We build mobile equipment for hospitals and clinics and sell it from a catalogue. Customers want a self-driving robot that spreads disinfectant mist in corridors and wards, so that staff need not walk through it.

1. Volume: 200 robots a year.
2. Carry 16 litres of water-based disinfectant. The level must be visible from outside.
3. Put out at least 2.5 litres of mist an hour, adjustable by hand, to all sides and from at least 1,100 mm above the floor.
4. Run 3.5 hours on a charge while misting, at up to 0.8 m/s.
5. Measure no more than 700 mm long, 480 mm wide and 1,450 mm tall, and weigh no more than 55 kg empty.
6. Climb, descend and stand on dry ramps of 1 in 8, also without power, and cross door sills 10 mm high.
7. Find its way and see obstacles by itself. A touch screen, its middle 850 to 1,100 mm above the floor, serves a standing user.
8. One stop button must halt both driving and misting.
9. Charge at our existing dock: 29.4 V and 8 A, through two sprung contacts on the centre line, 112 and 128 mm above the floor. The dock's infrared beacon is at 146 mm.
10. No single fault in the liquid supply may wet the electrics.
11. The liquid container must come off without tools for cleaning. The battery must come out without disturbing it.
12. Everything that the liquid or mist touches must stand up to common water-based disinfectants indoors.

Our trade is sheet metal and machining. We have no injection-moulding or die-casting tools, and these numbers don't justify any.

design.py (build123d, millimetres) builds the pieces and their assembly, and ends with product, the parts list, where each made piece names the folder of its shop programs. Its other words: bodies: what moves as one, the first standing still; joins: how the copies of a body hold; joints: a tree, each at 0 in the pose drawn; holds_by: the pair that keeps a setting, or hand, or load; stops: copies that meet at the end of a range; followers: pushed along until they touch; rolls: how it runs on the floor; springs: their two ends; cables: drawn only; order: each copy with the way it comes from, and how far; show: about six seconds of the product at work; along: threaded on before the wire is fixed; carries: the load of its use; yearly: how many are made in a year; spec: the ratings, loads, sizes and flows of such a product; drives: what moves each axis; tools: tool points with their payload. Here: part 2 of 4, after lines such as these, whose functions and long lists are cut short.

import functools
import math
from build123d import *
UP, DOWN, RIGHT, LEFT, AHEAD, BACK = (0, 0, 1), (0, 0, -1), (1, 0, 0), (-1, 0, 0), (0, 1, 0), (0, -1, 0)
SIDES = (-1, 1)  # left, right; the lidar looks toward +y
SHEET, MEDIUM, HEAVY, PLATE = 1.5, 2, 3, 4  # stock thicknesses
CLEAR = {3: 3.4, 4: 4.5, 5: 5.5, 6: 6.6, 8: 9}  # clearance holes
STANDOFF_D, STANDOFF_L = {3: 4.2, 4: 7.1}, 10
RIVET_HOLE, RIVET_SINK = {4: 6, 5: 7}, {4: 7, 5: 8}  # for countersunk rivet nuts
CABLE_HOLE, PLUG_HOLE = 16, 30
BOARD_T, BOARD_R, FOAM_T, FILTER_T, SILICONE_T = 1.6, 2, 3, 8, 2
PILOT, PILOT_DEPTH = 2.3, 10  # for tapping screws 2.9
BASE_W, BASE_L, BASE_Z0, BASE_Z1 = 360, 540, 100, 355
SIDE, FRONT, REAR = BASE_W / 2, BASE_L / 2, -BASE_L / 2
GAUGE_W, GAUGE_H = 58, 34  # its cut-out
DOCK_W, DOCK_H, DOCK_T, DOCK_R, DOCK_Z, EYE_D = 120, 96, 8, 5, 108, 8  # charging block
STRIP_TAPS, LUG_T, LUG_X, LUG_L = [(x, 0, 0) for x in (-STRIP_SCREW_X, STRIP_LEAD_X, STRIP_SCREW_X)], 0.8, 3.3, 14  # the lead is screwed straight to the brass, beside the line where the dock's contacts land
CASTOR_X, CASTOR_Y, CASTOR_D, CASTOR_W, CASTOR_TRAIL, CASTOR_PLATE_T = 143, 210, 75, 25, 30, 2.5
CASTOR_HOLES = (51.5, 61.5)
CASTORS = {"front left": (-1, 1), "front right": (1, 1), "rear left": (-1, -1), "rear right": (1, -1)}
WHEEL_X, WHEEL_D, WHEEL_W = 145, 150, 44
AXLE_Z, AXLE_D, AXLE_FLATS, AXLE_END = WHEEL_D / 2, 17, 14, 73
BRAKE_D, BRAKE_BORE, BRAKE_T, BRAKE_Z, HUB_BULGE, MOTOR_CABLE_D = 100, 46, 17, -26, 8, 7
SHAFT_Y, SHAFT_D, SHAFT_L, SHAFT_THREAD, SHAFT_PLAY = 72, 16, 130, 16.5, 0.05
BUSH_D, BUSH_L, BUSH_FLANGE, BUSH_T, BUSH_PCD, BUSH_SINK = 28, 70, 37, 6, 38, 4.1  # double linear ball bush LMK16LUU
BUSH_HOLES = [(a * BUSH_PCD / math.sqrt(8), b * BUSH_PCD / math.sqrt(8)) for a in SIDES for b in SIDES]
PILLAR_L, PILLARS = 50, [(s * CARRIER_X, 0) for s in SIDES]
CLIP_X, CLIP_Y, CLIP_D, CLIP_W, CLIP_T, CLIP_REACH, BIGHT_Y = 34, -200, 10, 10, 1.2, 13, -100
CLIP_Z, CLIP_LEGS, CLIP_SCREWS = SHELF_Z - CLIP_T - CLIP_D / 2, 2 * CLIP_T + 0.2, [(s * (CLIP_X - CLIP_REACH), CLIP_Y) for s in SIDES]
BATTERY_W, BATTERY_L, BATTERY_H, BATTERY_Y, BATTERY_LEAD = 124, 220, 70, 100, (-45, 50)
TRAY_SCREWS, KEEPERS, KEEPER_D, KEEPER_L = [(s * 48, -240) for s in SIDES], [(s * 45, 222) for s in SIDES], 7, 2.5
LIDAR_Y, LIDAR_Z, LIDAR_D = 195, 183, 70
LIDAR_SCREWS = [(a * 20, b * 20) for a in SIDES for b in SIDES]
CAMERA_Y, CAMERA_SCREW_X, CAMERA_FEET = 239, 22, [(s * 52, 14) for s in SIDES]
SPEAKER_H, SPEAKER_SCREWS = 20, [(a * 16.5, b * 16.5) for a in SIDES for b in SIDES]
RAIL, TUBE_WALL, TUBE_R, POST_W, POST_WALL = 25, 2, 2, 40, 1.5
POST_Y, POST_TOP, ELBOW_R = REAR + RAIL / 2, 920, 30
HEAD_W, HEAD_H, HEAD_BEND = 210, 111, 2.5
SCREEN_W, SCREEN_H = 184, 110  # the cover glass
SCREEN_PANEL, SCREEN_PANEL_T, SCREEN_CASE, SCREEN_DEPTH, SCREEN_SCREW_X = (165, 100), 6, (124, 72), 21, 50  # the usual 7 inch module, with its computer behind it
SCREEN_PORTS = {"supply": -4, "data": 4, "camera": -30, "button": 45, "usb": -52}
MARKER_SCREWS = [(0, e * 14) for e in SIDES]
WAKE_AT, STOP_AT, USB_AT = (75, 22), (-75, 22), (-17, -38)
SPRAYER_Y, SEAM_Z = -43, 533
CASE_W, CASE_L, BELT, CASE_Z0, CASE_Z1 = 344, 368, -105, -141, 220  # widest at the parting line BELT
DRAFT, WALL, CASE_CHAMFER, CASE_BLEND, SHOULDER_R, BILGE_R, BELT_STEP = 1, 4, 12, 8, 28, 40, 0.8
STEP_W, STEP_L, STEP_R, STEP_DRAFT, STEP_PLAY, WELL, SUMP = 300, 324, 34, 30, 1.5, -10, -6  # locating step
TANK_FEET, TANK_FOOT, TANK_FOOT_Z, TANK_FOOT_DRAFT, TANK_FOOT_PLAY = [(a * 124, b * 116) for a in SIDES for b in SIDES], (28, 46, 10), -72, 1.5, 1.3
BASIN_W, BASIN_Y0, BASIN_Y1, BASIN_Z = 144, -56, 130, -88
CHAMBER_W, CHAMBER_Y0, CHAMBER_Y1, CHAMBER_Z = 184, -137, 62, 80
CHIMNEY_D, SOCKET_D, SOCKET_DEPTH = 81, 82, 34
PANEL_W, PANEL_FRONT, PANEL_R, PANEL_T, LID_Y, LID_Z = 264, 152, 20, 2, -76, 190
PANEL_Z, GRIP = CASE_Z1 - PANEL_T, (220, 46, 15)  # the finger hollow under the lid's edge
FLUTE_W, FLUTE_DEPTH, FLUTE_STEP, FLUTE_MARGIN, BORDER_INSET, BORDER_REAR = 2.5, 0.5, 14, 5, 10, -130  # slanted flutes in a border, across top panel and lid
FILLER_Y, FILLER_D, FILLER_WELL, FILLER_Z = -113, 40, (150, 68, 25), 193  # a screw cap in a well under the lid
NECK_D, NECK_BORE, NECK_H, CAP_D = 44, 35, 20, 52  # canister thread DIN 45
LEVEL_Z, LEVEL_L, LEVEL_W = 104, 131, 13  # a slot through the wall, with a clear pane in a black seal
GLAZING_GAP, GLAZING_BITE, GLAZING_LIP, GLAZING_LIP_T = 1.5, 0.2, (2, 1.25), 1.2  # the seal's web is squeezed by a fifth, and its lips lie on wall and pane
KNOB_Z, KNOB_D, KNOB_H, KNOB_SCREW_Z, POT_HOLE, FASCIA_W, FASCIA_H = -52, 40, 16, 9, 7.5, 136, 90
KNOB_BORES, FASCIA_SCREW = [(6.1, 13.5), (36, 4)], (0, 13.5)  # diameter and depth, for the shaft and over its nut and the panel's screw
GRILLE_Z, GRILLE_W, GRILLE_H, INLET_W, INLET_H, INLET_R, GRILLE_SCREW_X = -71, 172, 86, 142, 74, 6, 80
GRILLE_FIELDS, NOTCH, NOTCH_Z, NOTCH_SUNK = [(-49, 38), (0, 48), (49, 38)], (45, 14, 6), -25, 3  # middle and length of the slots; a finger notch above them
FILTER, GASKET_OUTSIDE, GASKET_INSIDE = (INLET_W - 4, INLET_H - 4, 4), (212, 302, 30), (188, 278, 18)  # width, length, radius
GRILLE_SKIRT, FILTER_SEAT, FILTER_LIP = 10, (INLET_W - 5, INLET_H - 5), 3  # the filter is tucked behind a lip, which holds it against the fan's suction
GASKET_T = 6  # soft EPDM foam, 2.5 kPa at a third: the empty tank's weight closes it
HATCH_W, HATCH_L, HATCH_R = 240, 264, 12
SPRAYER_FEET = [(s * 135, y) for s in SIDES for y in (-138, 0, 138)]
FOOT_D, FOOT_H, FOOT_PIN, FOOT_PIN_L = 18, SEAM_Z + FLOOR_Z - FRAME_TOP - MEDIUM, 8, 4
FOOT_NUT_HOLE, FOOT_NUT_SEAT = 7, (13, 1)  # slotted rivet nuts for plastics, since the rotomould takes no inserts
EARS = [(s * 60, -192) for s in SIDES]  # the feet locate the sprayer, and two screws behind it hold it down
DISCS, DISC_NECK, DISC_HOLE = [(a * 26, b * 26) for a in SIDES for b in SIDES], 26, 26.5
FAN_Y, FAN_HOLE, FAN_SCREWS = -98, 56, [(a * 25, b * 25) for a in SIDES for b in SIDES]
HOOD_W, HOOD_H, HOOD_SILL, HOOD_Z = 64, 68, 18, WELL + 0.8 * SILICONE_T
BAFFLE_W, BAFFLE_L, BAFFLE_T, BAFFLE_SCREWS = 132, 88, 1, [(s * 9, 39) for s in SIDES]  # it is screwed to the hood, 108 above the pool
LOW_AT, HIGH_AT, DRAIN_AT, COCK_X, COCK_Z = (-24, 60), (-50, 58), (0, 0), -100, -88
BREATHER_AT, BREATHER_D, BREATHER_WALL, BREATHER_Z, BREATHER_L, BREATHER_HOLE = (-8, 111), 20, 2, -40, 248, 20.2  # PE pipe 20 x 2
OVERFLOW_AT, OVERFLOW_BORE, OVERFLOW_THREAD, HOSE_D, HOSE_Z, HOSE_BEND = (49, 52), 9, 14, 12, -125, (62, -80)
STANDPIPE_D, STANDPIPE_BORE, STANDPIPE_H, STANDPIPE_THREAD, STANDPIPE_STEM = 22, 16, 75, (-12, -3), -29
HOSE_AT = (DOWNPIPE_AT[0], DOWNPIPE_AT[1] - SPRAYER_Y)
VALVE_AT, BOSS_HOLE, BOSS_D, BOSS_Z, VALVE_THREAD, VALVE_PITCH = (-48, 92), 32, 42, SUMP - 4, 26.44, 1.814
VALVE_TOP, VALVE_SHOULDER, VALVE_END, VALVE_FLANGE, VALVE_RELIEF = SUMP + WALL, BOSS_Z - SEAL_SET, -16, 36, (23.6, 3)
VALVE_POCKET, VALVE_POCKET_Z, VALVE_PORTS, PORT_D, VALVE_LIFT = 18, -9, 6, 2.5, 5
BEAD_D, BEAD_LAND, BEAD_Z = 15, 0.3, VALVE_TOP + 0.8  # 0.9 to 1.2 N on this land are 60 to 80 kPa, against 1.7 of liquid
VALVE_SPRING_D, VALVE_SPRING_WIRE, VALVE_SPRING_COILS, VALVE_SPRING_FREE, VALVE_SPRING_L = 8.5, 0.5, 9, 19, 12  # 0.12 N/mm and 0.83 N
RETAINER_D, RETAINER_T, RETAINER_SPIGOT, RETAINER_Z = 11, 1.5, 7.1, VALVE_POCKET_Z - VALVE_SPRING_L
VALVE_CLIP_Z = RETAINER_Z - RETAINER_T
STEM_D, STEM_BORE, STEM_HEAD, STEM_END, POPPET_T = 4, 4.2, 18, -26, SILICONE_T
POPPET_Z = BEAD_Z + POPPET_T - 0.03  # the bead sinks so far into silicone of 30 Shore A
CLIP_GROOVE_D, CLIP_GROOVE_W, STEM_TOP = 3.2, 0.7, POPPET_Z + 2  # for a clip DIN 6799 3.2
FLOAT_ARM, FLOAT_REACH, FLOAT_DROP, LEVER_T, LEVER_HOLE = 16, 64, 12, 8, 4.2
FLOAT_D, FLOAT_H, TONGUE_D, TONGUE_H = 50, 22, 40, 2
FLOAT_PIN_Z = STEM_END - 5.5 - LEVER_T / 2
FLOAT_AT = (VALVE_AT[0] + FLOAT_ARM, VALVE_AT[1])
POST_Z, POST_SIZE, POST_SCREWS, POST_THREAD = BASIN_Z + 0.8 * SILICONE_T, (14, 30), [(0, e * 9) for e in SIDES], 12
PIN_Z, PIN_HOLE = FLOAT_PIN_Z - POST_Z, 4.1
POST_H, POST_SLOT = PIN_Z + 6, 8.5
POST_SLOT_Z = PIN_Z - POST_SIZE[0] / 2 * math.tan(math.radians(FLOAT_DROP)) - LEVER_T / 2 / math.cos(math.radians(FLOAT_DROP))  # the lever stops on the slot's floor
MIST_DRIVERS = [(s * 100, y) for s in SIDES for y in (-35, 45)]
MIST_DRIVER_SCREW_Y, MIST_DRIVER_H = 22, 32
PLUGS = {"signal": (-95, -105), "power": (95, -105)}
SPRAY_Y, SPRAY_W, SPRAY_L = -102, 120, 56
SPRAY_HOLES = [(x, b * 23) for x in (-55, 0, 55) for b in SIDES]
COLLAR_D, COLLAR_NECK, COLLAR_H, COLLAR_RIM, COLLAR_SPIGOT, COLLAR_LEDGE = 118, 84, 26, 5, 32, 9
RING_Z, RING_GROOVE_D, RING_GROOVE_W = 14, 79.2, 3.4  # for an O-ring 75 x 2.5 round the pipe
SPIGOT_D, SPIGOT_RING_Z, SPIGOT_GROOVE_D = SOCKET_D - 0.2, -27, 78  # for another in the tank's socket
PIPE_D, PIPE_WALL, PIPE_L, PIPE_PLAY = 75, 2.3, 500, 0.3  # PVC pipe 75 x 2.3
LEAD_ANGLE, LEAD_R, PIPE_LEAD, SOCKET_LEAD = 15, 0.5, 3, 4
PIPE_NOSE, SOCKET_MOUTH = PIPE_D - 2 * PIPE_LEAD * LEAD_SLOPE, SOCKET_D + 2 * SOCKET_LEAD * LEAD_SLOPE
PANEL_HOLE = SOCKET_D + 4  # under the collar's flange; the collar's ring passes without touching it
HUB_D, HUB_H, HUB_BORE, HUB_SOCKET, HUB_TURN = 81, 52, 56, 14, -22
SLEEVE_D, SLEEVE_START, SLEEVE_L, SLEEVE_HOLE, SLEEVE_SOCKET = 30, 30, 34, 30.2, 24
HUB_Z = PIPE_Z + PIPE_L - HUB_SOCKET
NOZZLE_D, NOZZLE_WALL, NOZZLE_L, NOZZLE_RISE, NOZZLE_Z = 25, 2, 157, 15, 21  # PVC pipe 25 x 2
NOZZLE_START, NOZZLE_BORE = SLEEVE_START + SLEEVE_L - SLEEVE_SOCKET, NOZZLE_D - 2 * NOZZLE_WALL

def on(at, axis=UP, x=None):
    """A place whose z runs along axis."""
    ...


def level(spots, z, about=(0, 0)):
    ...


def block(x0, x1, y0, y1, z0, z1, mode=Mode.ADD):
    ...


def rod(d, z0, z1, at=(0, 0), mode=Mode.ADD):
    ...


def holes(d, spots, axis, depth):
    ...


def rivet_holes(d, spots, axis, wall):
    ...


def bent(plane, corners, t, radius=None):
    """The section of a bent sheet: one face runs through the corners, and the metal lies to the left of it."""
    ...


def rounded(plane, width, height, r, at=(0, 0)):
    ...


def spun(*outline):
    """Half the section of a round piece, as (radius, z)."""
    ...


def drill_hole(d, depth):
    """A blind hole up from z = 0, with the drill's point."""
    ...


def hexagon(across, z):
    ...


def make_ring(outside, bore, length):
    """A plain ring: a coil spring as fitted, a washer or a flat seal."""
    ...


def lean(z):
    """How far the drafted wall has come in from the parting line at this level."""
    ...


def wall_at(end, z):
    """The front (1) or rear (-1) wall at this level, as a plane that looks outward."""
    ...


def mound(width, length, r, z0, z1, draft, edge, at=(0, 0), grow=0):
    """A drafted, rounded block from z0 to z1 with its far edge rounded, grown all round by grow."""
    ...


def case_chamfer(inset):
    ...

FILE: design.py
@functools.cache
def tank_case(inset, z0):
    """The tank's plain outside, or what lies inset within it."""
    with BuildPart() as case:
        with BuildSketch(Plane.XY.offset(z0)):
            Rectangle(CASE_W - 2 * (lean(z0) + inset), CASE_L - 2 * (lean(z0) + inset))
        extrude(amount=CASE_Z1 - inset - z0, taper=DRAFT)
        fillet(case.edges().filter_by(Axis.X).group_by(Axis.Z)[-1], SHOULDER_R - inset)
        rims = lambda: [e for f in (case.faces().sort_by(Axis.X)[0], case.faces().sort_by(Axis.X)[-1]) for e in f.edges() if e.center().Z > z0 + 1]
        chamfer(rims(), case_chamfer(inset))
        fillet([e for e in case.edges() if e.center().Z > z0 + 1 and abs(e.center().X) > CASE_W / 4], CASE_BLEND - inset)
    return case.part


def panel_recess():
    """What the dark top panel and the lid take out of the tank, with the finger hollow under the lid."""
    with BuildPart() as recess:
        extrude(rounded(Plane.XY.offset(LID_Z - 1), PANEL_W + 2, 2 * CASE_L, PANEL_R + 1, (0, PANEL_FRONT + 1 - CASE_L)), amount=50)
        extrude(rounded(Plane.XZ.offset(CASE_L / 2), *GRIP, (0, LID_Z)), amount=-16)
        add(tank_case(PANEL_T, 1), mode=Mode.SUBTRACT)
    return recess.part


@functools.cache
def tank_form():
    """The tank as its mould shapes it: feet and mist chamber below, the chimney up through it, and the filler's well on top."""
    narrower = (CASE_Z1 - CHAMBER_Z) * math.tan(math.radians(DRAFT))
    with BuildPart() as form:
        add(tank_case(0, 0))
        add(mound(STEP_W - 2 * STEP_PLAY, STEP_L - 2 * STEP_PLAY, STEP_R - STEP_PLAY, 0, SUMP, STEP_DRAFT, 0))
        add(mound(CHAMBER_W, CHAMBER_Y1 - CHAMBER_Y0, 25, SUMP - 1, CHAMBER_Z, 3, 10, (0, (CHAMBER_Y0 + CHAMBER_Y1) / 2)), mode=Mode.SUBTRACT)
        for at in TANK_FEET:
            add(mound(*TANK_FOOT, SUMP, TANK_FOOT_Z, TANK_FOOT_DRAFT, 6, at))
        add(panel_recess(), mode=Mode.SUBTRACT)
        add(mound(*FILLER_WELL, CASE_Z1, FILLER_Z, 3, 6, (0, FILLER_Y)), mode=Mode.SUBTRACT)
        revolve(spun((0, CHAMBER_Z), (CHIMNEY_D / 2 - narrower, CHAMBER_Z), (CHIMNEY_D / 2, CASE_Z1), (0, CASE_Z1)), Axis.Z, mode=Mode.SUBTRACT)
    return form.part


def tank_room():
    """The room inside; it holds 16 litres up to the top of the level window, and 20 to the brim."""
    with BuildPart() as room:
        add(tank_form())
        offset(amount=-WALL)
    return room.part


LEVEL_WALL, KNOB_WALL, GRILLE_WALL = wall_at(1, LEVEL_Z), wall_at(1, KNOB_Z), wall_at(-1, GRILLE_Z)
COCK_WALL = wall_at(-1, COCK_Z).location * Pos(COCK_X, 0, 0)
GRILLE_HOLES = [tuple(GRILLE_WALL.from_local_coords((s * GRILLE_SCREW_X, 0, 0))) for s in SIDES]
POT_TAB, FASCIA_NUT = (tuple(KNOB_WALL.from_local_coords((*at, 0))) for at in ((7.8, 0), FASCIA_SCREW))


def level_slot(plane, grow=0):
    with BuildSketch(plane) as outline:
        SlotOverall(LEVEL_L + 2 * grow, LEVEL_W + 2 * grow, rotation=90)
    return outline.sketch


def collar_socket():
    """Half the section of what is routed out for the collar, with the lead-in for its O-ring."""
    floor, bore, mouth, clear = CASE_Z1 - SOCKET_DEPTH, SOCKET_D / 2, SOCKET_MOUTH / 2, PANEL_HOLE / 2
    with BuildSketch(Plane.XZ) as section:
        Polygon((0, floor), (bore, floor), (bore, PANEL_Z - SOCKET_LEAD), (mouth, PANEL_Z), (clear, PANEL_Z), (clear, CASE_Z1), (0, CASE_Z1), align=None)
        fillet(section.vertices().filter_by_position(Axis.X, bore, mouth + LEAD_R).sort_by(Axis.Y)[1:], LEAD_R)
    return section.sketch


def make_tank():
    with BuildPart() as tank:
        add(tank_form())
        add(tank_room(), mode=Mode.SUBTRACT)
        revolve(collar_socket(), Axis.Z, mode=Mode.SUBTRACT)
        holes(FILLER_D, [(0, FILLER_Y, FILLER_Z)], DOWN, 6)
        holes(BOSS_HOLE, level([VALVE_AT], SUMP), UP, 6)
        holes(BREATHER_HOLE, level([BREATHER_AT], SUMP), UP, 6)
        extrude(level_slot(LEVEL_WALL), amount=-6, mode=Mode.SUBTRACT)
    return tank.part


def make_level_window():
    with BuildPart() as pane:
        extrude(level_slot(Plane.XY, -GLAZING_GAP), amount=WALL)
    return pane.part


def make_window_seal():  # an H in section, alike on both sides; it is buttoned into the wall, and the pane spreads it
    on_wall, on_pane = GLAZING_LIP
    with BuildPart() as seal:
        extrude(level_slot(Plane.XY, on_wall), amount=WALL / 2 + GLAZING_LIP_T, both=True)
        extrude(level_slot(Plane.XY, on_wall), amount=WALL / 2, both=True, mode=Mode.SUBTRACT)
        extrude(level_slot(Plane.XY, GLAZING_BITE), amount=WALL / 2, both=True)
        extrude(level_slot(Plane.XY, -GLAZING_GAP - GLAZING_BITE), amount=WALL / 2, both=True, mode=Mode.SUBTRACT)
        extrude(level_slot(Plane.XY, -GLAZING_GAP - on_pane), amount=WALL, both=True, mode=Mode.SUBTRACT)
    return seal.part


def make_breather():
    return make_ring(BREATHER_D, BREATHER_D - 2 * BREATHER_WALL, BREATHER_L)


def case_plan(z, inward, inset):
    with BuildSketch(Plane.XY.offset(z)) as plan:
        Rectangle(CASE_W - 2 * inward, CASE_L - 2 * inward)
        chamfer(plan.vertices(), case_chamfer(inset))
        fillet(plan.vertices(), CASE_BLEND - inset)
    return plan.sketch


@functools.cache
def base_form(inset):
    """The sprayer base as its mould shapes it, or with inset the room inside."""
    radius, start = BILGE_R - inset, math.radians(DRAFT)
    end = math.asin((BELT - CASE_Z0 - inset) / radius + math.sin(start))
    bilge = [start + (end - start) * k / 6 for k in range(7)]
    with BuildPart() as form:
        belt = case_plan(BELT + inset, inset + lean(BELT + inset), inset)
        extrude(belt, amount=-BELT - 2 * inset, taper=DRAFT)
        if inset:  # inside, the step of the parting seam runs out over one wall
            loft([belt, case_plan(BELT, inset + BELT_STEP, inset)])
        loft([case_plan(BELT - radius * (math.sin(a) - math.sin(start)), inset + BELT_STEP + radius * (math.cos(start) - math.cos(a)), inset) for a in bilge])
        add(mound(STEP_W, STEP_L, STEP_R, 0, WELL, STEP_DRAFT, 2, grow=inset), mode=Mode.SUBTRACT)
        add(mound(BASIN_W, BASIN_Y1 - BASIN_Y0, 20, WELL, BASIN_Z, 2, 8, (0, (BASIN_Y0 + BASIN_Y1) / 2), inset), mode=Mode.SUBTRACT)
        width, length, r = TANK_FOOT
        for at in TANK_FEET:
            add(mound(width + 2 * TANK_FOOT_PLAY, length + 2 * TANK_FOOT_PLAY, r + TANK_FOOT_PLAY, WELL, TANK_FOOT_Z - 3, TANK_FOOT_DRAFT, 6, at, inset), mode=Mode.SUBTRACT)
    return form.part


# Drilled holes: diameter, places and direction
BASE_HOLES = [(CLEAR[4], level(POST_SCREWS, BASIN_Z, FLOAT_AT), DOWN), (8.5, level([LOW_AT, HIGH_AT], BASIN_Z), DOWN), (10.5, level([DRAIN_AT], BASIN_Z), DOWN),
              (OVERFLOW_THREAD + 0.5, level([OVERFLOW_AT], BASIN_Z), DOWN), (16.5, level([HOSE_AT], CASE_Z0), UP), (16.5, [COCK_WALL.position], -GRILLE_WALL.z_dir),
              (FOOT_NUT_HOLE, level(SPRAYER_FEET, CASE_Z0), UP), (CLEAR[4], level(FAN_SCREWS, WELL, (0, FAN_Y)), DOWN), (POT_HOLE, [KNOB_WALL.origin], -KNOB_WALL.z_dir), (3, [POT_TAB], -KNOB_WALL.z_dir)]
BASE_NUTS = [(GRILLE_HOLES, -GRILLE_WALL.z_dir), ([FASCIA_NUT], -KNOB_WALL.z_dir)]


def make_sprayer_base():
    with BuildPart() as base:
        add(base_form(0))
        add(base_form(WALL), mode=Mode.SUBTRACT)
        extrude(rounded(Plane.XY.offset(CASE_Z0), HATCH_W, HATCH_L, HATCH_R), amount=6, mode=Mode.SUBTRACT)
        extrude(rounded(Plane.XZ.offset(CASE_L / 2), INLET_W, INLET_H, INLET_R, (0, GRILLE_Z)), amount=-8, mode=Mode.SUBTRACT)
        extrude(rounded(Plane.XZ.offset(CASE_L / 2), *NOTCH, (0, NOTCH_Z)), amount=-NOTCH_SUNK, mode=Mode.SUBTRACT)
        holes(DISC_HOLE, level(DISCS, BASIN_Z), DOWN, 6)
        holes(FAN_HOLE, [(0, FAN_Y, WELL)], DOWN, 6)
        holes(FOOT_NUT_SEAT[0], level(SPRAYER_FEET, CASE_Z0), UP, FOOT_NUT_SEAT[1])
        for d, spots, along in BASE_HOLES:
            holes(d, spots, along, 6)
        for spots, along in BASE_NUTS:
            rivet_holes(4, spots, along, WALL)
    return base.part


MIST_DRIVER_SCREWS = [(x, y + e * MIST_DRIVER_SCREW_Y) for x, y in MIST_DRIVERS for e in SIDES]


def make_sprayer_floor():
    with BuildPart() as floor:
        with BuildSketch():
            RectangleRounded(294, 314, 16)
            with Locations(*[(x, y + 22) for x, y in EARS]):
                RectangleRounded(26, 60, 6)
            with Locations((HOSE_AT[0] + HOSE_D, HOSE_AT[1])):
                SlotCenterPoint((0, 0), (HOSE_D, 0), 2 * HOSE_D + 2, mode=Mode.SUBTRACT)  # round the spout's nut
        extrude(amount=MEDIUM)
        holes(CLEAR[4], level(SPRAYER_FEET, 0), UP, MEDIUM)
        holes(CLEAR[5], level(EARS, 0), UP, MEDIUM)
        holes(16.2, level(PLUGS.values(), 0), UP, MEDIUM)  # GX16 sockets
        holes(CLEAR[3], level(MIST_DRIVER_SCREWS, 0), UP, MEDIUM)
        holes(STANDOFF_D[3], level(SPRAY_HOLES, 0, (0, SPRAY_Y)), UP, MEDIUM)
    return floor.part


FOOT_OUTLINE = [(FOOT_PIN / 2 - 0.4, FOOT_H + FOOT_PIN_L), (FOOT_PIN / 2, FOOT_H + FOOT_PIN_L - 0.8), (FOOT_PIN / 2, FOOT_H), (FOOT_D / 2, FOOT_H), (FOOT_D / 2, 0)]


def make_sprayer_foot():
    with BuildPart() as foot:
        revolve(spun((0, FOOT_OUTLINE[0][1]), *FOOT_OUTLINE, (0, 0)), Axis.Z)
        holes(CLEAR[4], [(0, 0, 0)], UP, 2 * FOOT_H)
    return foot.part


def make_tank_gasket():
    with BuildPart() as gasket:
        extrude(rounded(Plane.XY, *GASKET_OUTSIDE), amount=GASKET_T)
        extrude(rounded(Plane.XY, *GASKET_INSIDE), amount=GASKET_T, mode=Mode.SUBTRACT)
    return gasket.part


def make_baffle():
    half = BAFFLE_W / 2
    with BuildPart() as baffle:
        extrude(bent(Plane.XZ, [(-half, -15), (-half, 0), (half, 0), (half, -15)], BAFFLE_T), amount=BAFFLE_L / 2, both=True)
        extrude(rounded(Plane.XY, 38, 48, 4, (0, -BAFFLE_L / 2)), amount=BAFFLE_T)
        holes(CLEAR[3], level(BAFFLE_SCREWS, 0, (0, FAN_Y)), UP, BAFFLE_T)
    return baffle.part


def make_air_hood():
    with BuildPart() as hood:
        extrude(rounded(Plane.XY, HOOD_W, HOOD_W, 6), amount=HEAVY)
        rod(FAN_HOLE + 4, 0, HOOD_H)
        block(-19, 19, 0, 50, HOOD_SILL - 2, HOOD_H)
        rod(FAN_HOLE, 0, HOOD_H - 2, mode=Mode.SUBTRACT)
        block(-17, 17, 0, 50, HOOD_SILL, HOOD_H - PILOT_DEPTH - 2, Mode.SUBTRACT)  # the sill keeps splashes from the fan
        holes(CLEAR[4], level(FAN_SCREWS, 0), UP, HEAVY)
        holes(PILOT, level(BAFFLE_SCREWS, HOOD_H), DOWN, PILOT_DEPTH)
    return hood.part


def make_hood_gasket():  # keeps condensate from the fan and the board below it
    with BuildPart() as gasket:
        extrude(rounded(Plane.XY, HOOD_W, HOOD_W, 6), amount=SILICONE_T)
        holes(FAN_HOLE, [(0, 0, 0)], UP, SILICONE_T)
        holes(3.8, level(FAN_SCREWS, 0), UP, SILICONE_T)  # tight on the screws
    return gasket.part


def make_inlet_grille():
    with BuildPart() as grille:
        extrude(rounded(Plane.XY, GRILLE_W, GRILLE_H, 4), amount=2)
        extrude(rounded(Plane.XY, INLET_W - 1.6, INLET_H - 1.6, INLET_R), amount=-GRILLE_SKIRT)
        extrude(rounded(Plane.XY, *FILTER_SEAT, 4), amount=-FILTER_T, mode=Mode.SUBTRACT)
        extrude(rounded(Plane.XY, *(size - 2 * FILTER_LIP for size in FILTER_SEAT), 4), amount=-GRILLE_SKIRT, mode=Mode.SUBTRACT)
        with BuildSketch():
            for x, length in GRILLE_FIELDS:
                with Locations((x, 0)), GridLocations(0, 5.5, 1, 12):
                    SlotOverall(length, 3)
        extrude(amount=2, mode=Mode.SUBTRACT)
        holes(CLEAR[5], [(s * GRILLE_SCREW_X, 0, 0) for s in SIDES], UP, 2)
    return grille.part


def make_air_filter():
    with BuildPart() as pad:
        extrude(rounded(Plane.XY, *FILTER), amount=-FILTER_T)
    return pad.part


def make_knob_panel():
    with BuildPart() as panel:
        extrude(rounded(Plane.XY, FASCIA_W, FASCIA_H, 3), amount=PANEL_T)
        holes(POT_HOLE, [(0, 0, 0)], UP, PANEL_T)
        holes(CLEAR[4], level([FASCIA_SCREW], 0), UP, PANEL_T)
    return panel.part


KNOB_OUTLINE = [(KNOB_D / 2 - 1.5, KNOB_H), (KNOB_D / 2, KNOB_H - 1.5), (KNOB_D / 2, 0)]


def make_mist_knob():
    with BuildPart() as knob:
        revolve(spun((0, KNOB_H), *KNOB_OUTLINE, (0, 0)), Axis.Z)
        for d, depth in KNOB_BORES:
            holes(d, [(0, 0, 0)], UP, depth)
        holes(4, [(0, 0, KNOB_SCREW_Z)], BACK, KNOB_D)
    return knob.part


BORDER_W, BORDER_FRONT, BORDER_R = PANEL_W - 2 * BORDER_INSET, PANEL_FRONT - BORDER_INSET, PANEL_R - BORDER_INSET
BORDER_L, BORDER_Y = BORDER_FRONT - BORDER_REAR, (BORDER_FRONT + BORDER_REAR) / 2


def flute_lines():
    """The ends of the flutes, which run at 45 degrees from front left to rear right."""
    half, front, rear = BORDER_W / 2 - FLUTE_MARGIN, BORDER_FRONT - FLUTE_MARGIN, BORDER_REAR + FLUTE_MARGIN
    count = int((half - rear) / FLUTE_STEP)
    return [[(x, y - x) for x in (max(-half, y - front), min(half, y - rear))] for y in range(-count * FLUTE_STEP, (count + 1) * FLUTE_STEP, FLUTE_STEP)]


def flutes(z):
    with BuildSketch(Plane.XY.offset(z)) as pattern:
        with Locations((0, BORDER_Y)):
            RectangleRounded(BORDER_W + FLUTE_W, BORDER_L + FLUTE_W, BORDER_R + FLUTE_W / 2)
            RectangleRounded(BORDER_W - FLUTE_W, BORDER_L - FLUTE_W, BORDER_R - FLUTE_W / 2, mode=Mode.SUBTRACT)
        for start, end in flute_lines():
            with Locations((Vector(start) + Vector(end)) / 2):
                SlotCenterToCenter(math.dist(start, end), FLUTE_W, rotation=-45)
    return pattern.sketch


def top_panel_blank():
    with BuildPart() as panel:
        with BuildSketch() as outline:
            with Locations((0, (PANEL_FRONT + LID_Y + 1) / 2)):
                Rectangle(PANEL_W, PANEL_FRONT - LID_Y - 1)
            fillet(outline.vertices().group_by(Axis.Y)[-1], PANEL_R)
        extrude(amount=PANEL_T)
        holes(PANEL_HOLE, [(0, 0, 0)], UP, PANEL_T)
    return panel.part


def make_top_panel():
    with BuildPart() as panel:
        add(top_panel_blank())
        extrude(flutes(PANEL_T), amount=-FLUTE_DEPTH, mode=Mode.SUBTRACT)
    return panel.part


def fill_lid_blank():
    with BuildPart() as lid:
        corners = [(LID_Y, CASE_Z1), (lean(CASE_Z1) - CASE_L / 2, CASE_Z1), (lean(LID_Z) - CASE_L / 2, LID_Z)]
        extrude(bent(Plane.YZ, corners, PANEL_T, SHOULDER_R - PANEL_T), amount=PANEL_W / 2, both=True)
    return lid.part


def make_fill_lid():
    with BuildPart() as lid:
        add(fill_lid_blank())
        extrude(flutes(CASE_Z1), amount=-FLUTE_DEPTH, mode=Mode.SUBTRACT)
    return lid.part


PLUG_D, PLUG_H = FILLER_WELL[1] - 3, 10
PLUG_OUTLINE = [(PLUG_D / 2 - 1, PLUG_H), (PLUG_D / 2, PLUG_H - 2), (PLUG_D / 2, 0)]
PLUG_INSIDE = [(CAP_D / 2 + 2, PLUG_H), (CAP_D / 2 + 2, 0)]


def make_lid_plug():  # stands round the cap, and keeps the lid in its place
    with BuildPart() as plug:
        revolve(spun(*PLUG_OUTLINE, *PLUG_INSIDE[::-1]), Axis.Z)
    return plug.part


VALVE_HOLES = [(VALVE_PORTS * x, VALVE_PORTS * y) for x, y in ((1, 0), (0, 1), (-1, 0), (0, -1))]
VALVE_OUTLINE = [(BEAD_D / 2 + BEAD_LAND, BEAD_Z), (BEAD_D / 2 + BEAD_LAND + BEAD_Z - VALVE_TOP, VALVE_TOP), (VALVE_THREAD / 2 - 1.2, VALVE_TOP), (VALVE_THREAD / 2, VALVE_TOP - 1.2),
                 (VALVE_THREAD / 2, VALVE_SHOULDER), (VALVE_FLANGE / 2, VALVE_SHOULDER), (VALVE_FLANGE / 2, VALVE_END)]


def make_valve_body():  # its rim is knurled for the fingers
    with BuildPart() as body:
        revolve(spun((0, BEAD_Z), *VALVE_OUTLINE, (0, VALVE_END)), Axis.Z)
        with Locations((0, 0, VALVE_SHOULDER)):
            add(make_ring(VALVE_FLANGE, *VALVE_RELIEF), mode=Mode.SUBTRACT)
        rod(BEAD_D, VALVE_TOP, BEAD_Z, mode=Mode.SUBTRACT)
        rod(VALVE_POCKET, VALVE_END, VALVE_POCKET_Z, mode=Mode.SUBTRACT)
        rod(STEM_BORE, VALVE_END, VALVE_TOP, mode=Mode.SUBTRACT)
        holes(PORT_D, level(VALVE_HOLES, VALVE_TOP), DOWN, VALVE_TOP - VALVE_POCKET_Z)
    return body.part


RETAINER_H = VALVE_SPRING_L - VALVE_LIFT
RETAINER_OUTLINE = [(RETAINER_SPIGOT / 2 - 0.4, RETAINER_H), (RETAINER_SPIGOT / 2, RETAINER_H - 0.8), (RETAINER_SPIGOT / 2, 0), (RETAINER_D / 2, 0), (RETAINER_D / 2, -RETAINER_T)]


def make_spring_retainer():  # its spigot centres the valve spring and ends the lift
    with BuildPart() as retainer:
        revolve(spun((STEM_BORE / 2, RETAINER_H), *RETAINER_OUTLINE, (STEM_BORE / 2, -RETAINER_T)), Axis.Z)
    return retainer.part


def make_valve_stem():
    with BuildPart() as stem:
        rod(STEM_HEAD, POPPET_Z, STEM_TOP)
        rod(STEM_D, STEM_END, POPPET_Z)
        chamfer(stem.edges().sort_by(Axis.Z)[0], 1)
        rod(STEM_D, VALVE_CLIP_Z - CLIP_GROOVE_W, VALVE_CLIP_Z, mode=Mode.SUBTRACT)
        rod(CLIP_GROOVE_D, VALVE_CLIP_Z - CLIP_GROOVE_W, VALVE_CLIP_Z)
    return stem.part


def make_valve_seal():
    return make_ring(STEM_HEAD, STEM_D - 0.4, POPPET_T)


def make_valve_spring():
    return make_ring(VALVE_SPRING_D, VALVE_SPRING_D - 2 * VALVE_SPRING_WIRE, VALVE_SPRING_L)


def make_float_lever():  # the level screw in its tail lifts the valve stem
    with BuildPart() as lever:
        block(-FLOAT_ARM - 5, FLOAT_REACH, -LEVER_T / 2, LEVER_T / 2, -LEVER_T / 2, LEVER_T / 2)
        rod(FLOAT_D, -LEVER_T / 2, LEVER_T / 2, (FLOAT_REACH, 0))
        holes(TONGUE_D, [(FLOAT_REACH, 0, -LEVER_T / 2)], UP, TONGUE_H)
        holes(LEVER_HOLE, [(0, -LEVER_T / 2, 0)], AHEAD, LEVER_T)
        holes(3, [(-FLOAT_ARM, 0, -LEVER_T / 2)], UP, LEVER_T)
    return lever.part


def make_float():  # solid PP, which is lighter than water and can't fill
    with BuildPart() as weight:
        rod(FLOAT_D, 0, FLOAT_H)
        rod(TONGUE_D, FLOAT_H, FLOAT_H + TONGUE_H)
    return weight.part


def make_float_post():  # two screws keep it from turning
    x, y = (size / 2 for size in POST_SIZE)
    with BuildPart() as post:
        block(-x, x, -y, y, 0, POST_H)
        block(-x, x, -POST_SLOT / 2, POST_SLOT / 2, POST_SLOT_Z, POST_H, Mode.SUBTRACT)
        holes(PIN_HOLE, [(0, -y, PIN_Z)], AHEAD, 2 * y)
        holes(4, level(POST_SCREWS, 0), UP, POST_THREAD)
        with Locations(*POST_SCREWS):
            add(drill_hole(3.3, POST_THREAD + 3), mode=Mode.SUBTRACT)
    return post.part


def make_post_gasket():
    with BuildPart() as gasket:
        extrude(rounded(Plane.XY, *POST_SIZE, 1), amount=SILICONE_T)
        holes(CLEAR[4], level(POST_SCREWS, 0), UP, SILICONE_T)
    return gasket.part


STANDPIPE_OUTLINE = [(HOSE_D / 2 - 0.6, STANDPIPE_STEM), (HOSE_D / 2, STANDPIPE_STEM + 1), (HOSE_D / 2, STANDPIPE_THREAD[0] - 1), (OVERFLOW_THREAD / 2, STANDPIPE_THREAD[0]),
                     (OVERFLOW_THREAD / 2, 0), (STANDPIPE_D / 2, 0)]
STANDPIPE_DRILLED = STANDPIPE_H - 10


def make_standpipe():  # a bulkhead thread M14 x 1, and a stem for a 12 mm push-in fitting
    with BuildPart() as pipe:
        revolve(spun((0, STANDPIPE_STEM), *STANDPIPE_OUTLINE, (STANDPIPE_D / 2, STANDPIPE_H), (0, STANDPIPE_H)), Axis.Z)
        with Locations(on((0, 0, STANDPIPE_H), DOWN)):
            add(drill_hole(STANDPIPE_BORE, STANDPIPE_DRILLED), mode=Mode.SUBTRACT)
        rod(OVERFLOW_BORE, STANDPIPE_STEM, STANDPIPE_H, mode=Mode.SUBTRACT)
    return pipe.part


COLLAR_OUTLINE = [(SPIGOT_D / 2 - 0.6, -COLLAR_SPIGOT), (SPIGOT_D / 2, -COLLAR_SPIGOT + 2), (SPIGOT_D / 2, 0), (COLLAR_D / 2, 0), (COLLAR_D / 2, COLLAR_RIM), (COLLAR_NECK / 2, COLLAR_H)]
COLLAR_BORE = (PIPE_D + PIPE_PLAY) / 2
COLLAR_INSIDE = [(COLLAR_BORE + 0.8, COLLAR_H), (COLLAR_BORE, COLLAR_H - 2), (COLLAR_BORE, COLLAR_LEDGE - COLLAR_SPIGOT), (35, COLLAR_LEDGE - COLLAR_SPIGOT), (35, -COLLAR_SPIGOT)]


def make_pipe_collar():
    with BuildPart() as collar:
        revolve(spun(*COLLAR_OUTLINE, *COLLAR_INSIDE), Axis.Z)
        rod(RING_GROOVE_D, RING_Z - RING_GROOVE_W / 2, RING_Z + RING_GROOVE_W / 2, mode=Mode.SUBTRACT)
        with Locations((0, 0, SPIGOT_RING_Z - RING_GROOVE_W / 2)):
            add(make_ring(COLLAR_D, SPIGOT_GROOVE_D, RING_GROOVE_W), mode=Mode.SUBTRACT)
    return collar.part


def make_mist_pipe():  # both ends are alike, so that either may be glued into the hub
    bore, nose, skin = PIPE_D / 2 - PIPE_WALL, PIPE_NOSE / 2, PIPE_D / 2
    with BuildPart() as pipe:
        with BuildSketch(Plane.XZ) as section:
            Polygon((bore, 0), (nose, 0), (skin, PIPE_LEAD), (skin, PIPE_L - PIPE_LEAD), (nose, PIPE_L), (bore, PIPE_L), align=None)
            fillet(section.vertices().sort_by(Axis.X)[2:], LEAD_R)
        revolve(axis=Axis.Z)
    return pipe.part


def make_nozzle():
    return make_ring(NOZZLE_D, NOZZLE_BORE, NOZZLE_L)


BRANCHES = [Pos(0, 0, NOZZLE_Z) * Rot(0, 0, 90 * k) * Rot(0, 90 - NOZZLE_RISE, 0) for k in range(4)]


HUB_OUTLINE = [(HUB_D / 2 - 2, HUB_H), (HUB_D / 2, HUB_H - 2), (HUB_D / 2, 0)]

HUB_INSIDE = [(COLLAR_BORE + 0.6, 0), (COLLAR_BORE, 1.5), (COLLAR_BORE, HUB_SOCKET), (HUB_BORE / 2, HUB_SOCKET), (HUB_BORE / 2, HUB_H - 4)]


SLEEVE_CONE = 0.3 * (SLEEVE_D - NOZZLE_BORE)  # a sleeve stops on the cone that the drill leaves in the hub
SLEEVE_TIP = SLEEVE_START - 0.3 * NOZZLE_BORE
SLEEVE_OUTLINE = [(NOZZLE_BORE / 2, 0), (SLEEVE_D / 2, SLEEVE_CONE), (SLEEVE_D / 2, SLEEVE_L)]
SLEEVE_INSIDE = [(NOZZLE_D / 2 + 0.7, SLEEVE_L), (NOZZLE_D / 2 + 0.1, SLEEVE_L - 1), (NOZZLE_D / 2 + 0.1, SLEEVE_L - SLEEVE_SOCKET), (NOZZLE_BORE / 2, SLEEVE_L - SLEEVE_SOCKET)]


def make_nozzle_hub():
    with BuildPart() as hub:
        revolve(spun((0, HUB_H), *HUB_OUTLINE, *HUB_INSIDE, (0, HUB_H - 4)), Axis.Z)
        with Locations(*[branch * on((0, 0, SLEEVE_TIP + 0.3 * SLEEVE_HOLE + 20), DOWN) for branch in BRANCHES]):
            add(drill_hole(SLEEVE_HOLE, 20), mode=Mode.SUBTRACT)
        with Locations(*[branch * Pos(0, 0, SLEEVE_START) for branch in BRANCHES]):
            Cylinder(NOZZLE_BORE / 2, 20, mode=Mode.SUBTRACT)
    return hub.part


def make_nozzle_sleeve():
    with BuildPart() as sleeve:
        revolve(spun(*SLEEVE_OUTLINE, *SLEEVE_INSIDE), Axis.Z)
    return sleeve.part


# ---- Standard parts

@functools.cache
def make_screw(d, length, head="button"):
    across, high = {"button": {3: (5.7, 1.65), 4: (7.6, 2.2), 5: (9.5, 2.75), 6: (10.5, 3.3), 8: (14, 4.4)}, "cap": {4: (7, 4)}, "tapping": {2.9: (5.5, 2.4)}}[head][d]
    with BuildPart() as screw:
        rod(across, 0, high)
        fillet(screw.edges().sort_by(Axis.Z)[-1], (0.1 if head == "cap" else 0.75) * high)
        rod(d, -length, 0)
        chamfer(screw.edges().sort_by(Axis.Z)[0], 1.1 if head == "tapping" else 0.12 * d)
        extrude(hexagon(0.6 * d, high), amount=-0.6 * high, mode=Mode.SUBTRACT)
    return screw.part


def make_sunk_screw(d, length):
    with BuildPart() as screw:
        revolve(spun((0, 0), (1.12 * d, 0), (d / 2, -0.62 * d), (d / 2, 0.12 * d - length), (0.38 * d, -length), (0, -length)), Axis.Z)
        extrude(hexagon(0.6 * d, 0), amount=-0.4 * d, mode=Mode.SUBTRACT)
    return screw.part


@functools.cache
def make_nut(d, across, high, collar=0):
    with BuildPart() as nut:
        extrude(hexagon(across, 0), amount=high)
        if collar:  # holds the nylon insert
            rod(0.94 * across, high, high + collar)
        rod(d, 0, high + collar, mode=Mode.SUBTRACT)
    return nut.part


def make_stack(*steps, bore=0):
    """A round bought part from (diameter, from, to) steps."""
    with BuildPart() as part:
        for d, z0, z1 in steps:
            rod(d, z0, z1)
        if bore:
            rod(bore, min(s[1] for s in steps), max(s[2] for s in steps), mode=Mode.SUBTRACT)
    return part.part


def make_grommet(hole, bore, panel):
    return make_stack((hole + 5, 0, 2), (hole, -panel, 0), (hole + 3, -panel - 1.5, -panel), bore=bore)


def make_cable_sleeve(length, bore):
    return make_stack((CABLE_HOLE + 2.5, 0, 2), (CABLE_HOLE + 0.5, -length, 0), bore=bore)


def make_duct_sleeve():
    with BuildPart() as sleeve:
        add(make_cable_sleeve(44, 11))
        add(make_stack((TIE_BUNDLE + 0.4, 2, 9), bore=11))  # a tie draws this neck onto the cables
    return sleeve.part


def make_plug_gland():  # its collar stands above any spill on the shell
    return make_stack((PLUG_HOLE - 1, 2, 16), (PLUG_HOLE + 5, 0, 2), (PLUG_HOLE, -SHEET, 0), (PLUG_HOLE + 3, -SHEET - 1.5, -SHEET), bore=24)


def make_guide_bush():  # without its balls and seals
    with BuildPart() as bush:
        extrude(rounded(Plane.XY, BUSH_FLANGE, BUSH_FLANGE, 4), amount=BUSH_T)
        rod(BUSH_D, 0, BUSH_L)
        rod(SHAFT_D + SHAFT_PLAY, 0, BUSH_L, mode=Mode.SUBTRACT)
        with Locations(*level(BUSH_HOLES, BUSH_T)):
            CounterBoreHole(CLEAR[4] / 2, 3.75, BUSH_SINK)
    return bush.part


def make_pillar():
    with BuildPart() as pillar:
        extrude(hexagon(8, 0), amount=PILLAR_L)
        for z0 in (0, PILLAR_L - 10):
            rod(4, z0, z0 + 10, mode=Mode.SUBTRACT)
    return pillar.part


def make_keeper():
    with BuildPart() as screw:
        add(make_stack((11, KEEPER_L, KEEPER_L + 2.7), (KEEPER_D, 0, KEEPER_L), (5, -7, 0)))
        block(-6, 6, -0.6, 0.6, KEEPER_L + 1.4, KEEPER_L + 3, Mode.SUBTRACT)
    return screw.part


def make_hinge_pin(grip):
    return make_stack((7, -1.5, 0), (4, 0, grip), (CLIP_GROOVE_D, grip, grip + CLIP_GROOVE_W), (4, grip + CLIP_GROOVE_W, grip + 2.5))


TIE_BUNDLE, TIE_W, TIE_T, TIE_HEAD = 13, 3.6, 1.2, (6.4, 6.2, 4.6)


def make_cable_tie():
    r = TIE_BUNDLE / 2
    with BuildPart() as tie:
        with Locations((-r - TIE_T / 2, 0, -r - TIE_HEAD[2] / 2)):
            Box(*TIE_HEAD)
            fillet(tie.edges().filter_by(Axis.Z), TIE_HEAD[0] / 5)
            fillet(tie.faces().sort_by(Axis.Z)[0].edges(), TIE_T / 3)
            Box(TIE_T * 2, TIE_W + 0.6, TIE_HEAD[2], mode=Mode.SUBTRACT)
            Box(TIE_T, TIE_W, TIE_HEAD[2])  # the tail, cut flush
        with BuildSketch(Plane.XZ):
            Circle(r + TIE_T)
            Rectangle(r + TIE_T, r + TIE_T, align=Align.MAX)
            Circle(r, mode=Mode.SUBTRACT)
            Rectangle(r, r, align=Align.MAX, mode=Mode.SUBTRACT)
        extrude(amount=TIE_W / 2, both=True)
    return tie.part


def make_p_clip():
    r, bend, end = (CLIP_D + CLIP_T) / 2, 1 + CLIP_T / 2, CLIP_REACH + CLIP_W / 2  # to the middle of the band
    middle, upper = r + CLIP_T / 2, CLIP_LEGS - CLIP_T / 2
    fall = math.degrees(math.asin((middle - upper - bend) / (r + bend)))
    knee = (r + bend) * math.cos(math.radians(fall))
    with BuildPart() as clip:
        with BuildLine(Plane.XZ) as path:
            Line((end, CLIP_T / 2), (0, CLIP_T / 2))
            CenterArc((0, middle), r, -90, -270 - fall)
            CenterArc((knee, upper + bend), bend, 180 - fall, 90 + fall)
            Line((knee, upper), (end, upper))
        with BuildSketch(Plane((end, 0, CLIP_T / 2), AHEAD, LEFT)):
            Rectangle(CLIP_W, CLIP_T)
        sweep(path=path.line)
        holes(4.4, [(CLIP_REACH, 0, 0)], UP, CLIP_LEGS)
        fillet(clip.edges().filter_by(Axis.Z).group_by(Axis.X)[-1], 0.4 * CLIP_W)
    return clip.part


def make_lug():
    with BuildPart() as lug:
        add(make_ring(2 * LUG_X, 3.2, LUG_T))
        block(LUG_X - 0.35, LUG_X + 0.4, -1.25, 1.25, 0, LUG_L)
    return lug.part


def make_rivet_nut():  # as sold; set, its sleeve bulges behind the wall and takes the screw's pull
    r, head = RIVET_HOLE[4] / 2, RIVET_SINK[4] / 2
    with BuildPart() as nut:
        revolve(spun((2.3, 0), (head, 0), (r, r - head), (r, -16), (0, -16), (0, -14.5), (2, -14.5), (2, -5.5), (2.3, -5.5)), Axis.Z)
    return nut.part


def make_foot_nut():  # as sold; set, its four legs spread to 20 across behind the wall
    return make_stack((FOOT_NUT_SEAT[0] - 0.5, -FOOT_NUT_SEAT[1], 0), (FOOT_NUT_HOLE, -14, 0), bore=4)


def make_sunk_nut():  # without the bulge behind the wall
    r, head = RIVET_HOLE[5] / 2, RIVET_SINK[5] / 2
    with BuildPart() as nut:
        revolve(spun((2.8, 0), (head, 0), (r, r - head), (r, -10), (2.5, -10), (2.5, -4), (2.8, -4)), Axis.Z)
    return nut.part


def make_circlip():
    with BuildPart() as clip:
        add(make_ring(7, 3.2, 0.6))
        block(0, 4, -1.35, 1.35, 0, 0.6, Mode.SUBTRACT)
    return clip.part


def make_o_ring(inner, outer, cord):
    """As fitted between two diameters."""
    with BuildPart() as ring:
        Torus((inner + outer) / 4, cord / 2)
    return ring.part


def make_castor_plate():
    with BuildPart() as plate:
        extrude(rounded(Plane.XY, 67, 77, 6), amount=-CASTOR_PLATE_T)
        with GridLocations(*CASTOR_HOLES, 2, 2):
            Hole(CLEAR[6] / 2)
        add(make_stack((46, -6.5, -CASTOR_PLATE_T), (10, -14.2, -6.5), (15, -16.5, -14.2)))  # upper race and king pin
    return plate.part


def make_castor_fork():
    crown, axle = -11.5, CASTOR_D / 2 - BASE_Z0
    with BuildPart() as fork:
        extrude(bent(Plane.YZ, [(18.5, axle - 12), (18.5, crown), (-18.5, crown), (-18.5, axle - 12)], 2.5, 3.5), amount=45, both=True)
        with BuildSketch(Plane.XZ):
            with Locations((-CASTOR_TRAIL, axle)):
                Circle(10.5)
            with Locations((-3, crown - 4.5)):
                Rectangle(56, 9)
            make_hull()
        extrude(amount=20, both=True, mode=Mode.INTERSECT)
        rod(50, crown, crown + 4.8)  # lower race
        rod(10.2, crown - 3, 0, mode=Mode.SUBTRACT)
        holes(8, [(-CASTOR_TRAIL, -20, axle)], AHEAD, 40)
    return fork.part


def make_castor_axle():
    with BuildPart() as axle:
        rod(8, -24.5, 24.5)
        for s in SIDES:
            extrude(hexagon(13, s * 18.5), amount=s * 5)
    return axle.part


def make_castor_hub():
    with BuildPart() as hub:
        rod(58, -11.5, 11.5)
        for s in SIDES:
            rod(50, s * 5, s * 12, mode=Mode.SUBTRACT)
        rod(19, -15.8, 15.8)
        rod(8.2, -16, 16, mode=Mode.SUBTRACT)
    return hub.part


def make_tyre(outside, bore, width, shoulder):
    with BuildPart() as tyre:
        rod(outside, -width / 2, width / 2)
        fillet(tyre.edges().filter_by(GeomType.CIRCLE), shoulder)
        rod(bore, -width / 2, width / 2, mode=Mode.SUBTRACT)
    return tyre.part


# The hub motor: z points outward from the middle of the tread
RIM_D, COVER_Z = 126, -WHEEL_W / 2 - HUB_BULGE
BEARINGS_Z = (COVER_Z + 3, 7.5)


def make_motor_stator():
    with BuildPart() as stator:
        rod(105, -4, 14)  # laminations
        rod(100, -8, 18)  # windings
        for z0, z1 in ((-8, 1), (5, 18)):
            rod(72, z0, z1, mode=Mode.SUBTRACT)
        add(make_stack((BRAKE_BORE, -16, 1), (24, BEARINGS_Z[0] + 10, BEARINGS_Z[1]), (AXLE_D, -AXLE_END, 17.5), (22, COVER_Z - 8.5, COVER_Z - 1)))
        for s in SIDES:
            block(-10, 10, s * AXLE_FLATS / 2, s * 10, -AXLE_END, COVER_Z - 8.5, Mode.SUBTRACT)
        rod(8, -AXLE_END, -AXLE_END + 3, mode=Mode.SUBTRACT)  # the cable's seal
    return stator.part


def make_motor_rotor():
    half = WHEEL_W / 2
    with BuildPart() as rotor:
        revolve(spun((0, half), (0, 19), (15, 19), (15, 17.5), (17.5, 17.5), (17.5, 7.5), (22, 7.5), (22, 19), (57, 19), (57, 14), (53, 14), (53, -4), (57, -4),
                     (57, -19), (RIM_D / 2, -19), (RIM_D / 2, half)), Axis.Z)
    return rotor.part


def make_motor_cover():
    bulge, floor = BRAKE_D / 2 + 2, BEARINGS_Z[0]
    with BuildPart() as cover:
        revolve(spun((9, COVER_Z), (bulge + 3, COVER_Z), (bulge + 3, -WHEEL_W / 2), (RIM_D / 2, -WHEEL_W / 2), (RIM_D / 2, -19), (bulge, -19), (bulge, floor),
                     (22, floor), (22, floor + 10), (17.5, floor + 10), (17.5, floor), (15, floor), (15, floor - 1), (9, floor - 1)), Axis.Z)
    return cover.part


def make_box_unit(width, length, height, base=None, screws=(), screw=0, ports=()):
    """A bought box on z = 0, with a flange and its holes, and keyed sockets on top."""
    with BuildPart() as unit:
        extrude(rounded(Plane.XY, width, length, 3), amount=height - 4 * bool(ports))
        if base:
            extrude(rounded(Plane.XY, base, length, 3), amount=MEDIUM)
        if screws:
            holes(screw, level(screws, 0), UP, MEDIUM if base else 8)
        for x, y in ports:
            block(x - 7, x + 7, y - 5, y + 5, height - 4, height)
            block(x - 1.5, x + 1.5, y + 5, y + 6.5, height - 4, height)
    return unit.part


def make_battery():
    with BuildPart() as pack:
        extrude(rounded(Plane.XY, BATTERY_W, BATTERY_L, 6), amount=BATTERY_H)
        fillet(pack.edges().filter_by(Plane.XY), 2)
        x, z = BATTERY_LEAD
        block(x - 9, x + 9, -BATTERY_L / 2 - 4, -BATTERY_L / 2, z - 5, z + 5)
        block(-x - 12, -x + 12, -BATTERY_L / 2 - 8, -BATTERY_L / 2, z - 7, z + 7)  # its fuse, under a cap
    return pack.part


def make_lidar():
    with BuildPart() as lidar:
        rod(LIDAR_D, 0, 63)
        fillet(lidar.edges().sort_by(Axis.Z)[-1], 4)
        block(-6, 6, -LIDAR_D / 2 - 3, 0, 4, 14)
        holes(3, level(LIDAR_SCREWS, 0), UP, 8)
    return lidar.part


def make_depth_camera():
    with BuildPart() as camera:
        extrude(rounded(Plane.XY, 90, 25, 10), amount=25)
        holes(9, [(x, 0, 25) for x in (-26, 0, 26)], DOWN, 1)
        holes(3, [(s * CAMERA_SCREW_X, 0, 0) for s in SIDES], UP, 8)
    return camera.part


def make_speaker():
    with BuildPart() as speaker:
        extrude(rounded(Plane.XY, 40, 40, 3), amount=1.5)
        revolve(spun((0, 1.5), (19, 1.5), (12, 11), (14, 11), (14, SPEAKER_H), (0, SPEAKER_H)), Axis.Z)
        revolve(spun((0, 0), (17, 0), (7, 7), (0, 5.5)), Axis.Z, mode=Mode.SUBTRACT)
        holes(CLEAR[3], level(SPEAKER_SCREWS, 0), UP, 1.5)
    return speaker.part


def make_stop_head():
    with BuildPart() as head:
        rod(30, 12, 25)
        fillet(head.edges().sort_by(Axis.Z)[-1], 7)
        rod(18, 5.2, 12)
    return head.part


def make_stop_body():
    with BuildPart() as body:
        add(make_stack((34, 0, 6), (22, -13, 0)))
        chamfer(body.edges().sort_by(Axis.Z)[-1], 2)
        rod(18.3, 0, 6, mode=Mode.SUBTRACT)
    return body.part


def make_stop_contacts():
    with BuildPart() as contacts:
        extrude(rounded(Plane.XY.offset(-13), 29.5, 29.5, 2), amount=-6)
        block(-10, 10, -19, 19, -47, -19)
    return contacts.part


def make_push_button(d, rise, depth):  # case and plunger as one
    with BuildPart() as button:
        add(make_stack((d + 3, 0, 2), (d, -14, 0), (d - 3, -depth, rise)))
        chamfer(button.edges().sort_by(Axis.Z)[-1], 0.5)
    return button.part


def make_socket(d, mouth, depth):
    with BuildPart() as socket:
        add(make_stack((d + 3, 0, 2), (d, -12, 0), (d - 3, -depth, -12)))
        rod(mouth, -8, 2, mode=Mode.SUBTRACT)
    return socket.part


def make_battery_gauge():
    with BuildPart() as gauge:
        extrude(rounded(Plane.XY, GAUGE_W + 4, GAUGE_H + 4, 2), amount=2)
        extrude(rounded(Plane.XY, GAUGE_W - 0.4, GAUGE_H - 0.4, 1), amount=-20)
        with BuildSketch(Plane.XZ):  # a spring catch at each end
            for s in SIDES:
                Polygon(*[(s * (GAUGE_W / 2 - 1), -SHEET), (s * (GAUGE_W / 2 + 0.5), -SHEET), (s * (GAUGE_W / 2 - 1), -10)][::-s], align=None)
        extrude(amount=5, both=True)
    return gauge.part


def make_touch_screen():
    with BuildPart() as screen:
        extrude(rounded(Plane.XY.offset(1), SCREEN_W, SCREEN_H, 3), amount=1.5)
        extrude(rounded(Plane.XY.offset(1), *SCREEN_PANEL, 1), amount=-SCREEN_PANEL_T)
        extrude(rounded(Plane.XY, *SCREEN_CASE, 3), amount=-SCREEN_DEPTH)
        holes(3, [(s * SCREEN_SCREW_X, 0, -SCREEN_DEPTH) for s in SIDES], UP, 7)
        for x in SCREEN_PORTS.values():
            block(x - 3.5, x + 3.5, 26, 34, -SCREEN_DEPTH - 2, -SCREEN_DEPTH)
    return screen.part


def make_marker_camera():
    with BuildPart() as camera:
        add(make_stack((40, 0, 24), (16, 24, 44)))
        holes(3, level(MARKER_SCREWS, 0), UP, 8)
    return camera.part


def make_transducer():  # goes in from the wet side, so that its flange seals on the moulded face
    with BuildPart() as holder:
        add(make_stack((36, 0, 3), (DISC_NECK, -14, 0), (22, -26, -14)))
        rod(20, -2.5, 3, mode=Mode.SUBTRACT)
    return holder.part


def make_mist_driver():
    with BuildPart() as driver:
        block(-18, 18, -32, 32, 0, 9)  # heat sink
        block(-18, 18, -32, 32, 9, 20)  # potted board
        block(2, 14, -26, -18, 20, MIST_DRIVER_H)  # supply socket
        block(-14, -2, -4, 26, 20, 28)
        holes(3, [(0, e * MIST_DRIVER_SCREW_Y, 0) for e in SIDES], UP, 8)
    return driver.part


def make_float_switch(height):  # its float slides on the stem
    return make_stack((16, 0, 3), (8, -16, height), (19, height - 20, height - 4))


def make_fan():  # frame and impeller as one
    with BuildPart() as fan:
        extrude(rounded(Plane.XY, 60, 60, 4), amount=25)
        rod(57, 0, 25, mode=Mode.SUBTRACT)
        rod(28, 0, 23)
        block(-29, 29, -1.5, 1.5, 0, 3)
        block(-1.5, 1.5, -29, 29, 0, 3)
        with Locations(*[Rot(0, 0, 360 / 7 * k) * Pos(20, 0, 14) * Rot(50, 0, 0) for k in range(7)]):
            Box(14, 15, 1)
        holes(CLEAR[4], level(FAN_SCREWS, 0), UP, 25)
    return fan.part


def make_pot_body():
    with BuildPart() as body:
        add(make_stack((16.5, -8.5, 0), (7, 0, 10)))
        block(-7, 7, -17.5, 0, -3.8, -1.9)  # lugs
        block(7.35, 8.2, -1.1, 1.1, -0.5, 1.5)  # locating tab
        rod(6.1, -1.5, 10, mode=Mode.SUBTRACT)
    return body.part


def make_pot_shaft():
    with BuildPart() as shaft:
        rod(6, -1.4, 20)
        block(-4, 4, -4, -1.5, 11, 20, Mode.SUBTRACT)
    return shaft.part


def make_set_screw():
    with BuildPart() as screw:
        rod(4, -16, 0)
        chamfer(screw.edges().sort_by(Axis.Z)[0], 0.75)
        extrude(hexagon(2, 0), amount=-2.5, mode=Mode.SUBTRACT)
    return screw.part


def make_sprayer_socket():
    return make_stack((19, -2, 0), (16, 0, 10), (13, 10, 14), (16, -8, -2))


def make_sprayer_plug():
    with BuildPart() as plug:
        add(make_stack((19, -12, -2.2), (15, -42, -12)))
        rod(16, -8, -2.2, mode=Mode.SUBTRACT)
    return plug.part


DRAIN_ELBOW, HOSE_ELBOW = (8, 6, 14, 18), (HOSE_D, OVERFLOW_BORE, 20, 24)  # tube, bore, body and leg
SPOUT_SEAT = CASE_Z0 + WALL - HOSE_Z


def make_elbow(tube_d, bore, body, leg):
    with BuildPart() as elbow:
        rod(body, -body / 2, leg)
        with Locations(on((0, 0, 0), BACK)):
            Cylinder(body / 2, leg, align=(Align.CENTER, Align.CENTER, Align.MIN))
        rod(tube_d, body / 2 - 1, leg, mode=Mode.SUBTRACT)
        rod(bore, -bore / 2, leg, mode=Mode.SUBTRACT)
        holes(bore, [(0, 0, 0)], BACK, leg)
    return elbow.part


def make_spout(tube_d, bore, body, leg):
    tip = SPOUT_SEAT - 20
    with BuildPart() as spout:
        add(make_stack((body, SPOUT_SEAT, body / 2), (22, SPOUT_SEAT, SPOUT_SEAT + 2), (16, SPOUT_SEAT - 10, SPOUT_SEAT), (tube_d, tip, SPOUT_SEAT)))
        with Locations(on((0, 0, 0), BACK)):
            Cylinder(body / 2 - 1, leg, align=(Align.CENTER, Align.CENTER, Align.MIN))
        rod(bore, tip, bore / 2, mode=Mode.SUBTRACT)
        holes(bore, [(0, 0, 0)], BACK, leg)
    return spout.part


def make_drain_cock():  # shut; body and twist sleeve as one
    with BuildPart() as cock:
        add(make_stack((20, 0, 20), (16, -14, 0), (9, 20, 36), bore=6))
        rod(7, 6, 14)
    return cock.part


def make_filler_neck():
    with BuildPart() as neck:
        add(make_stack((FILLER_D - 0.1, -WALL, 0), (CAP_D, 0, 3), (NECK_D, 3, NECK_H), bore=NECK_BORE))
        rod(NECK_BORE + 4, NECK_H - 1, NECK_H, mode=Mode.SUBTRACT)
    return neck.part


def make_filler_cap():  # with its liner
    with BuildPart() as cap:
        rod(CAP_D, -15, 2.5)
        fillet(cap.edges().filter_by(GeomType.CIRCLE).group_by(SortBy.RADIUS)[-1].sort_by(Axis.Z)[-1], 1.5)
        rod(NECK_D, -15, 0, mode=Mode.SUBTRACT)
    return cap.part


def make_strainer():
    with BuildPart() as strainer:
        add(make_stack((NECK_BORE + 3.5, 0, 0.6), (NECK_BORE - 1, -60, 0)))
        rod(NECK_BORE - 2, -59.5, 0.6, mode=Mode.SUBTRACT)
        holes(4, [(x, y, -60) for x in (-9, 0, 9) for y in (-9, 0, 9)], UP, 1)  # the mesh
    return strainer.part


# ---- Places

SPRAYER, HEAD = Pos(0, SPRAYER_Y, SEAM_Z), Pos(0, POST_Y, POST_TOP)
HUB = SPRAYER * Pos(0, 0, HUB_Z) * Rot(0, 0, HUB_TURN)
DOCK = on((0, REAR, DOCK_Z), BACK, RIGHT)
POT = SPRAYER * KNOB_WALL.location * Pos(0, 0, -WALL)
KNOB = SPRAYER * KNOB_WALL.location * Pos(0, 0, PANEL_T + 1)
VALVE = SPRAYER * Pos(*VALVE_AT, 0)
FLOAT_PIN = SPRAYER * Pos(*FLOAT_AT, FLOAT_PIN_Z)
STOP = HEAD * Pos(*STOP_AT, HEAD_H)
WHEELS = [on((s * WHEEL_X, 0, AXLE_Z), (s, 0, 0), AHEAD) for s in SIDES]
FILLER, COCK, ELBOW = SPRAYER * Pos(0, FILLER_Y, FILLER_Z), SPRAYER * COCK_WALL, SPRAYER * Pos(*DRAIN_AT, -122)
SWIVELS = [Pos(s * CASTOR_X, e * CASTOR_Y, BASE_Z0) * Rot(0, 0, 0 if e > 0 else 180) for s, e in CASTORS.values()]
ROLLERS = [place * on((-CASTOR_TRAIL, 0, CASTOR_D / 2 - BASE_Z0), AHEAD) for place in SWIVELS]
RAIL_Z = BASE_Z1 + RAIL / 2
GUSSETS = [on((-SIDE - MEDIUM, REAR, BASE_Z1), RIGHT, AHEAD), on((SIDE, REAR, BASE_Z1), RIGHT, AHEAD)]
BASIN_UNDER, WELL_UNDER = BASIN_Z - WALL, WELL - WALL
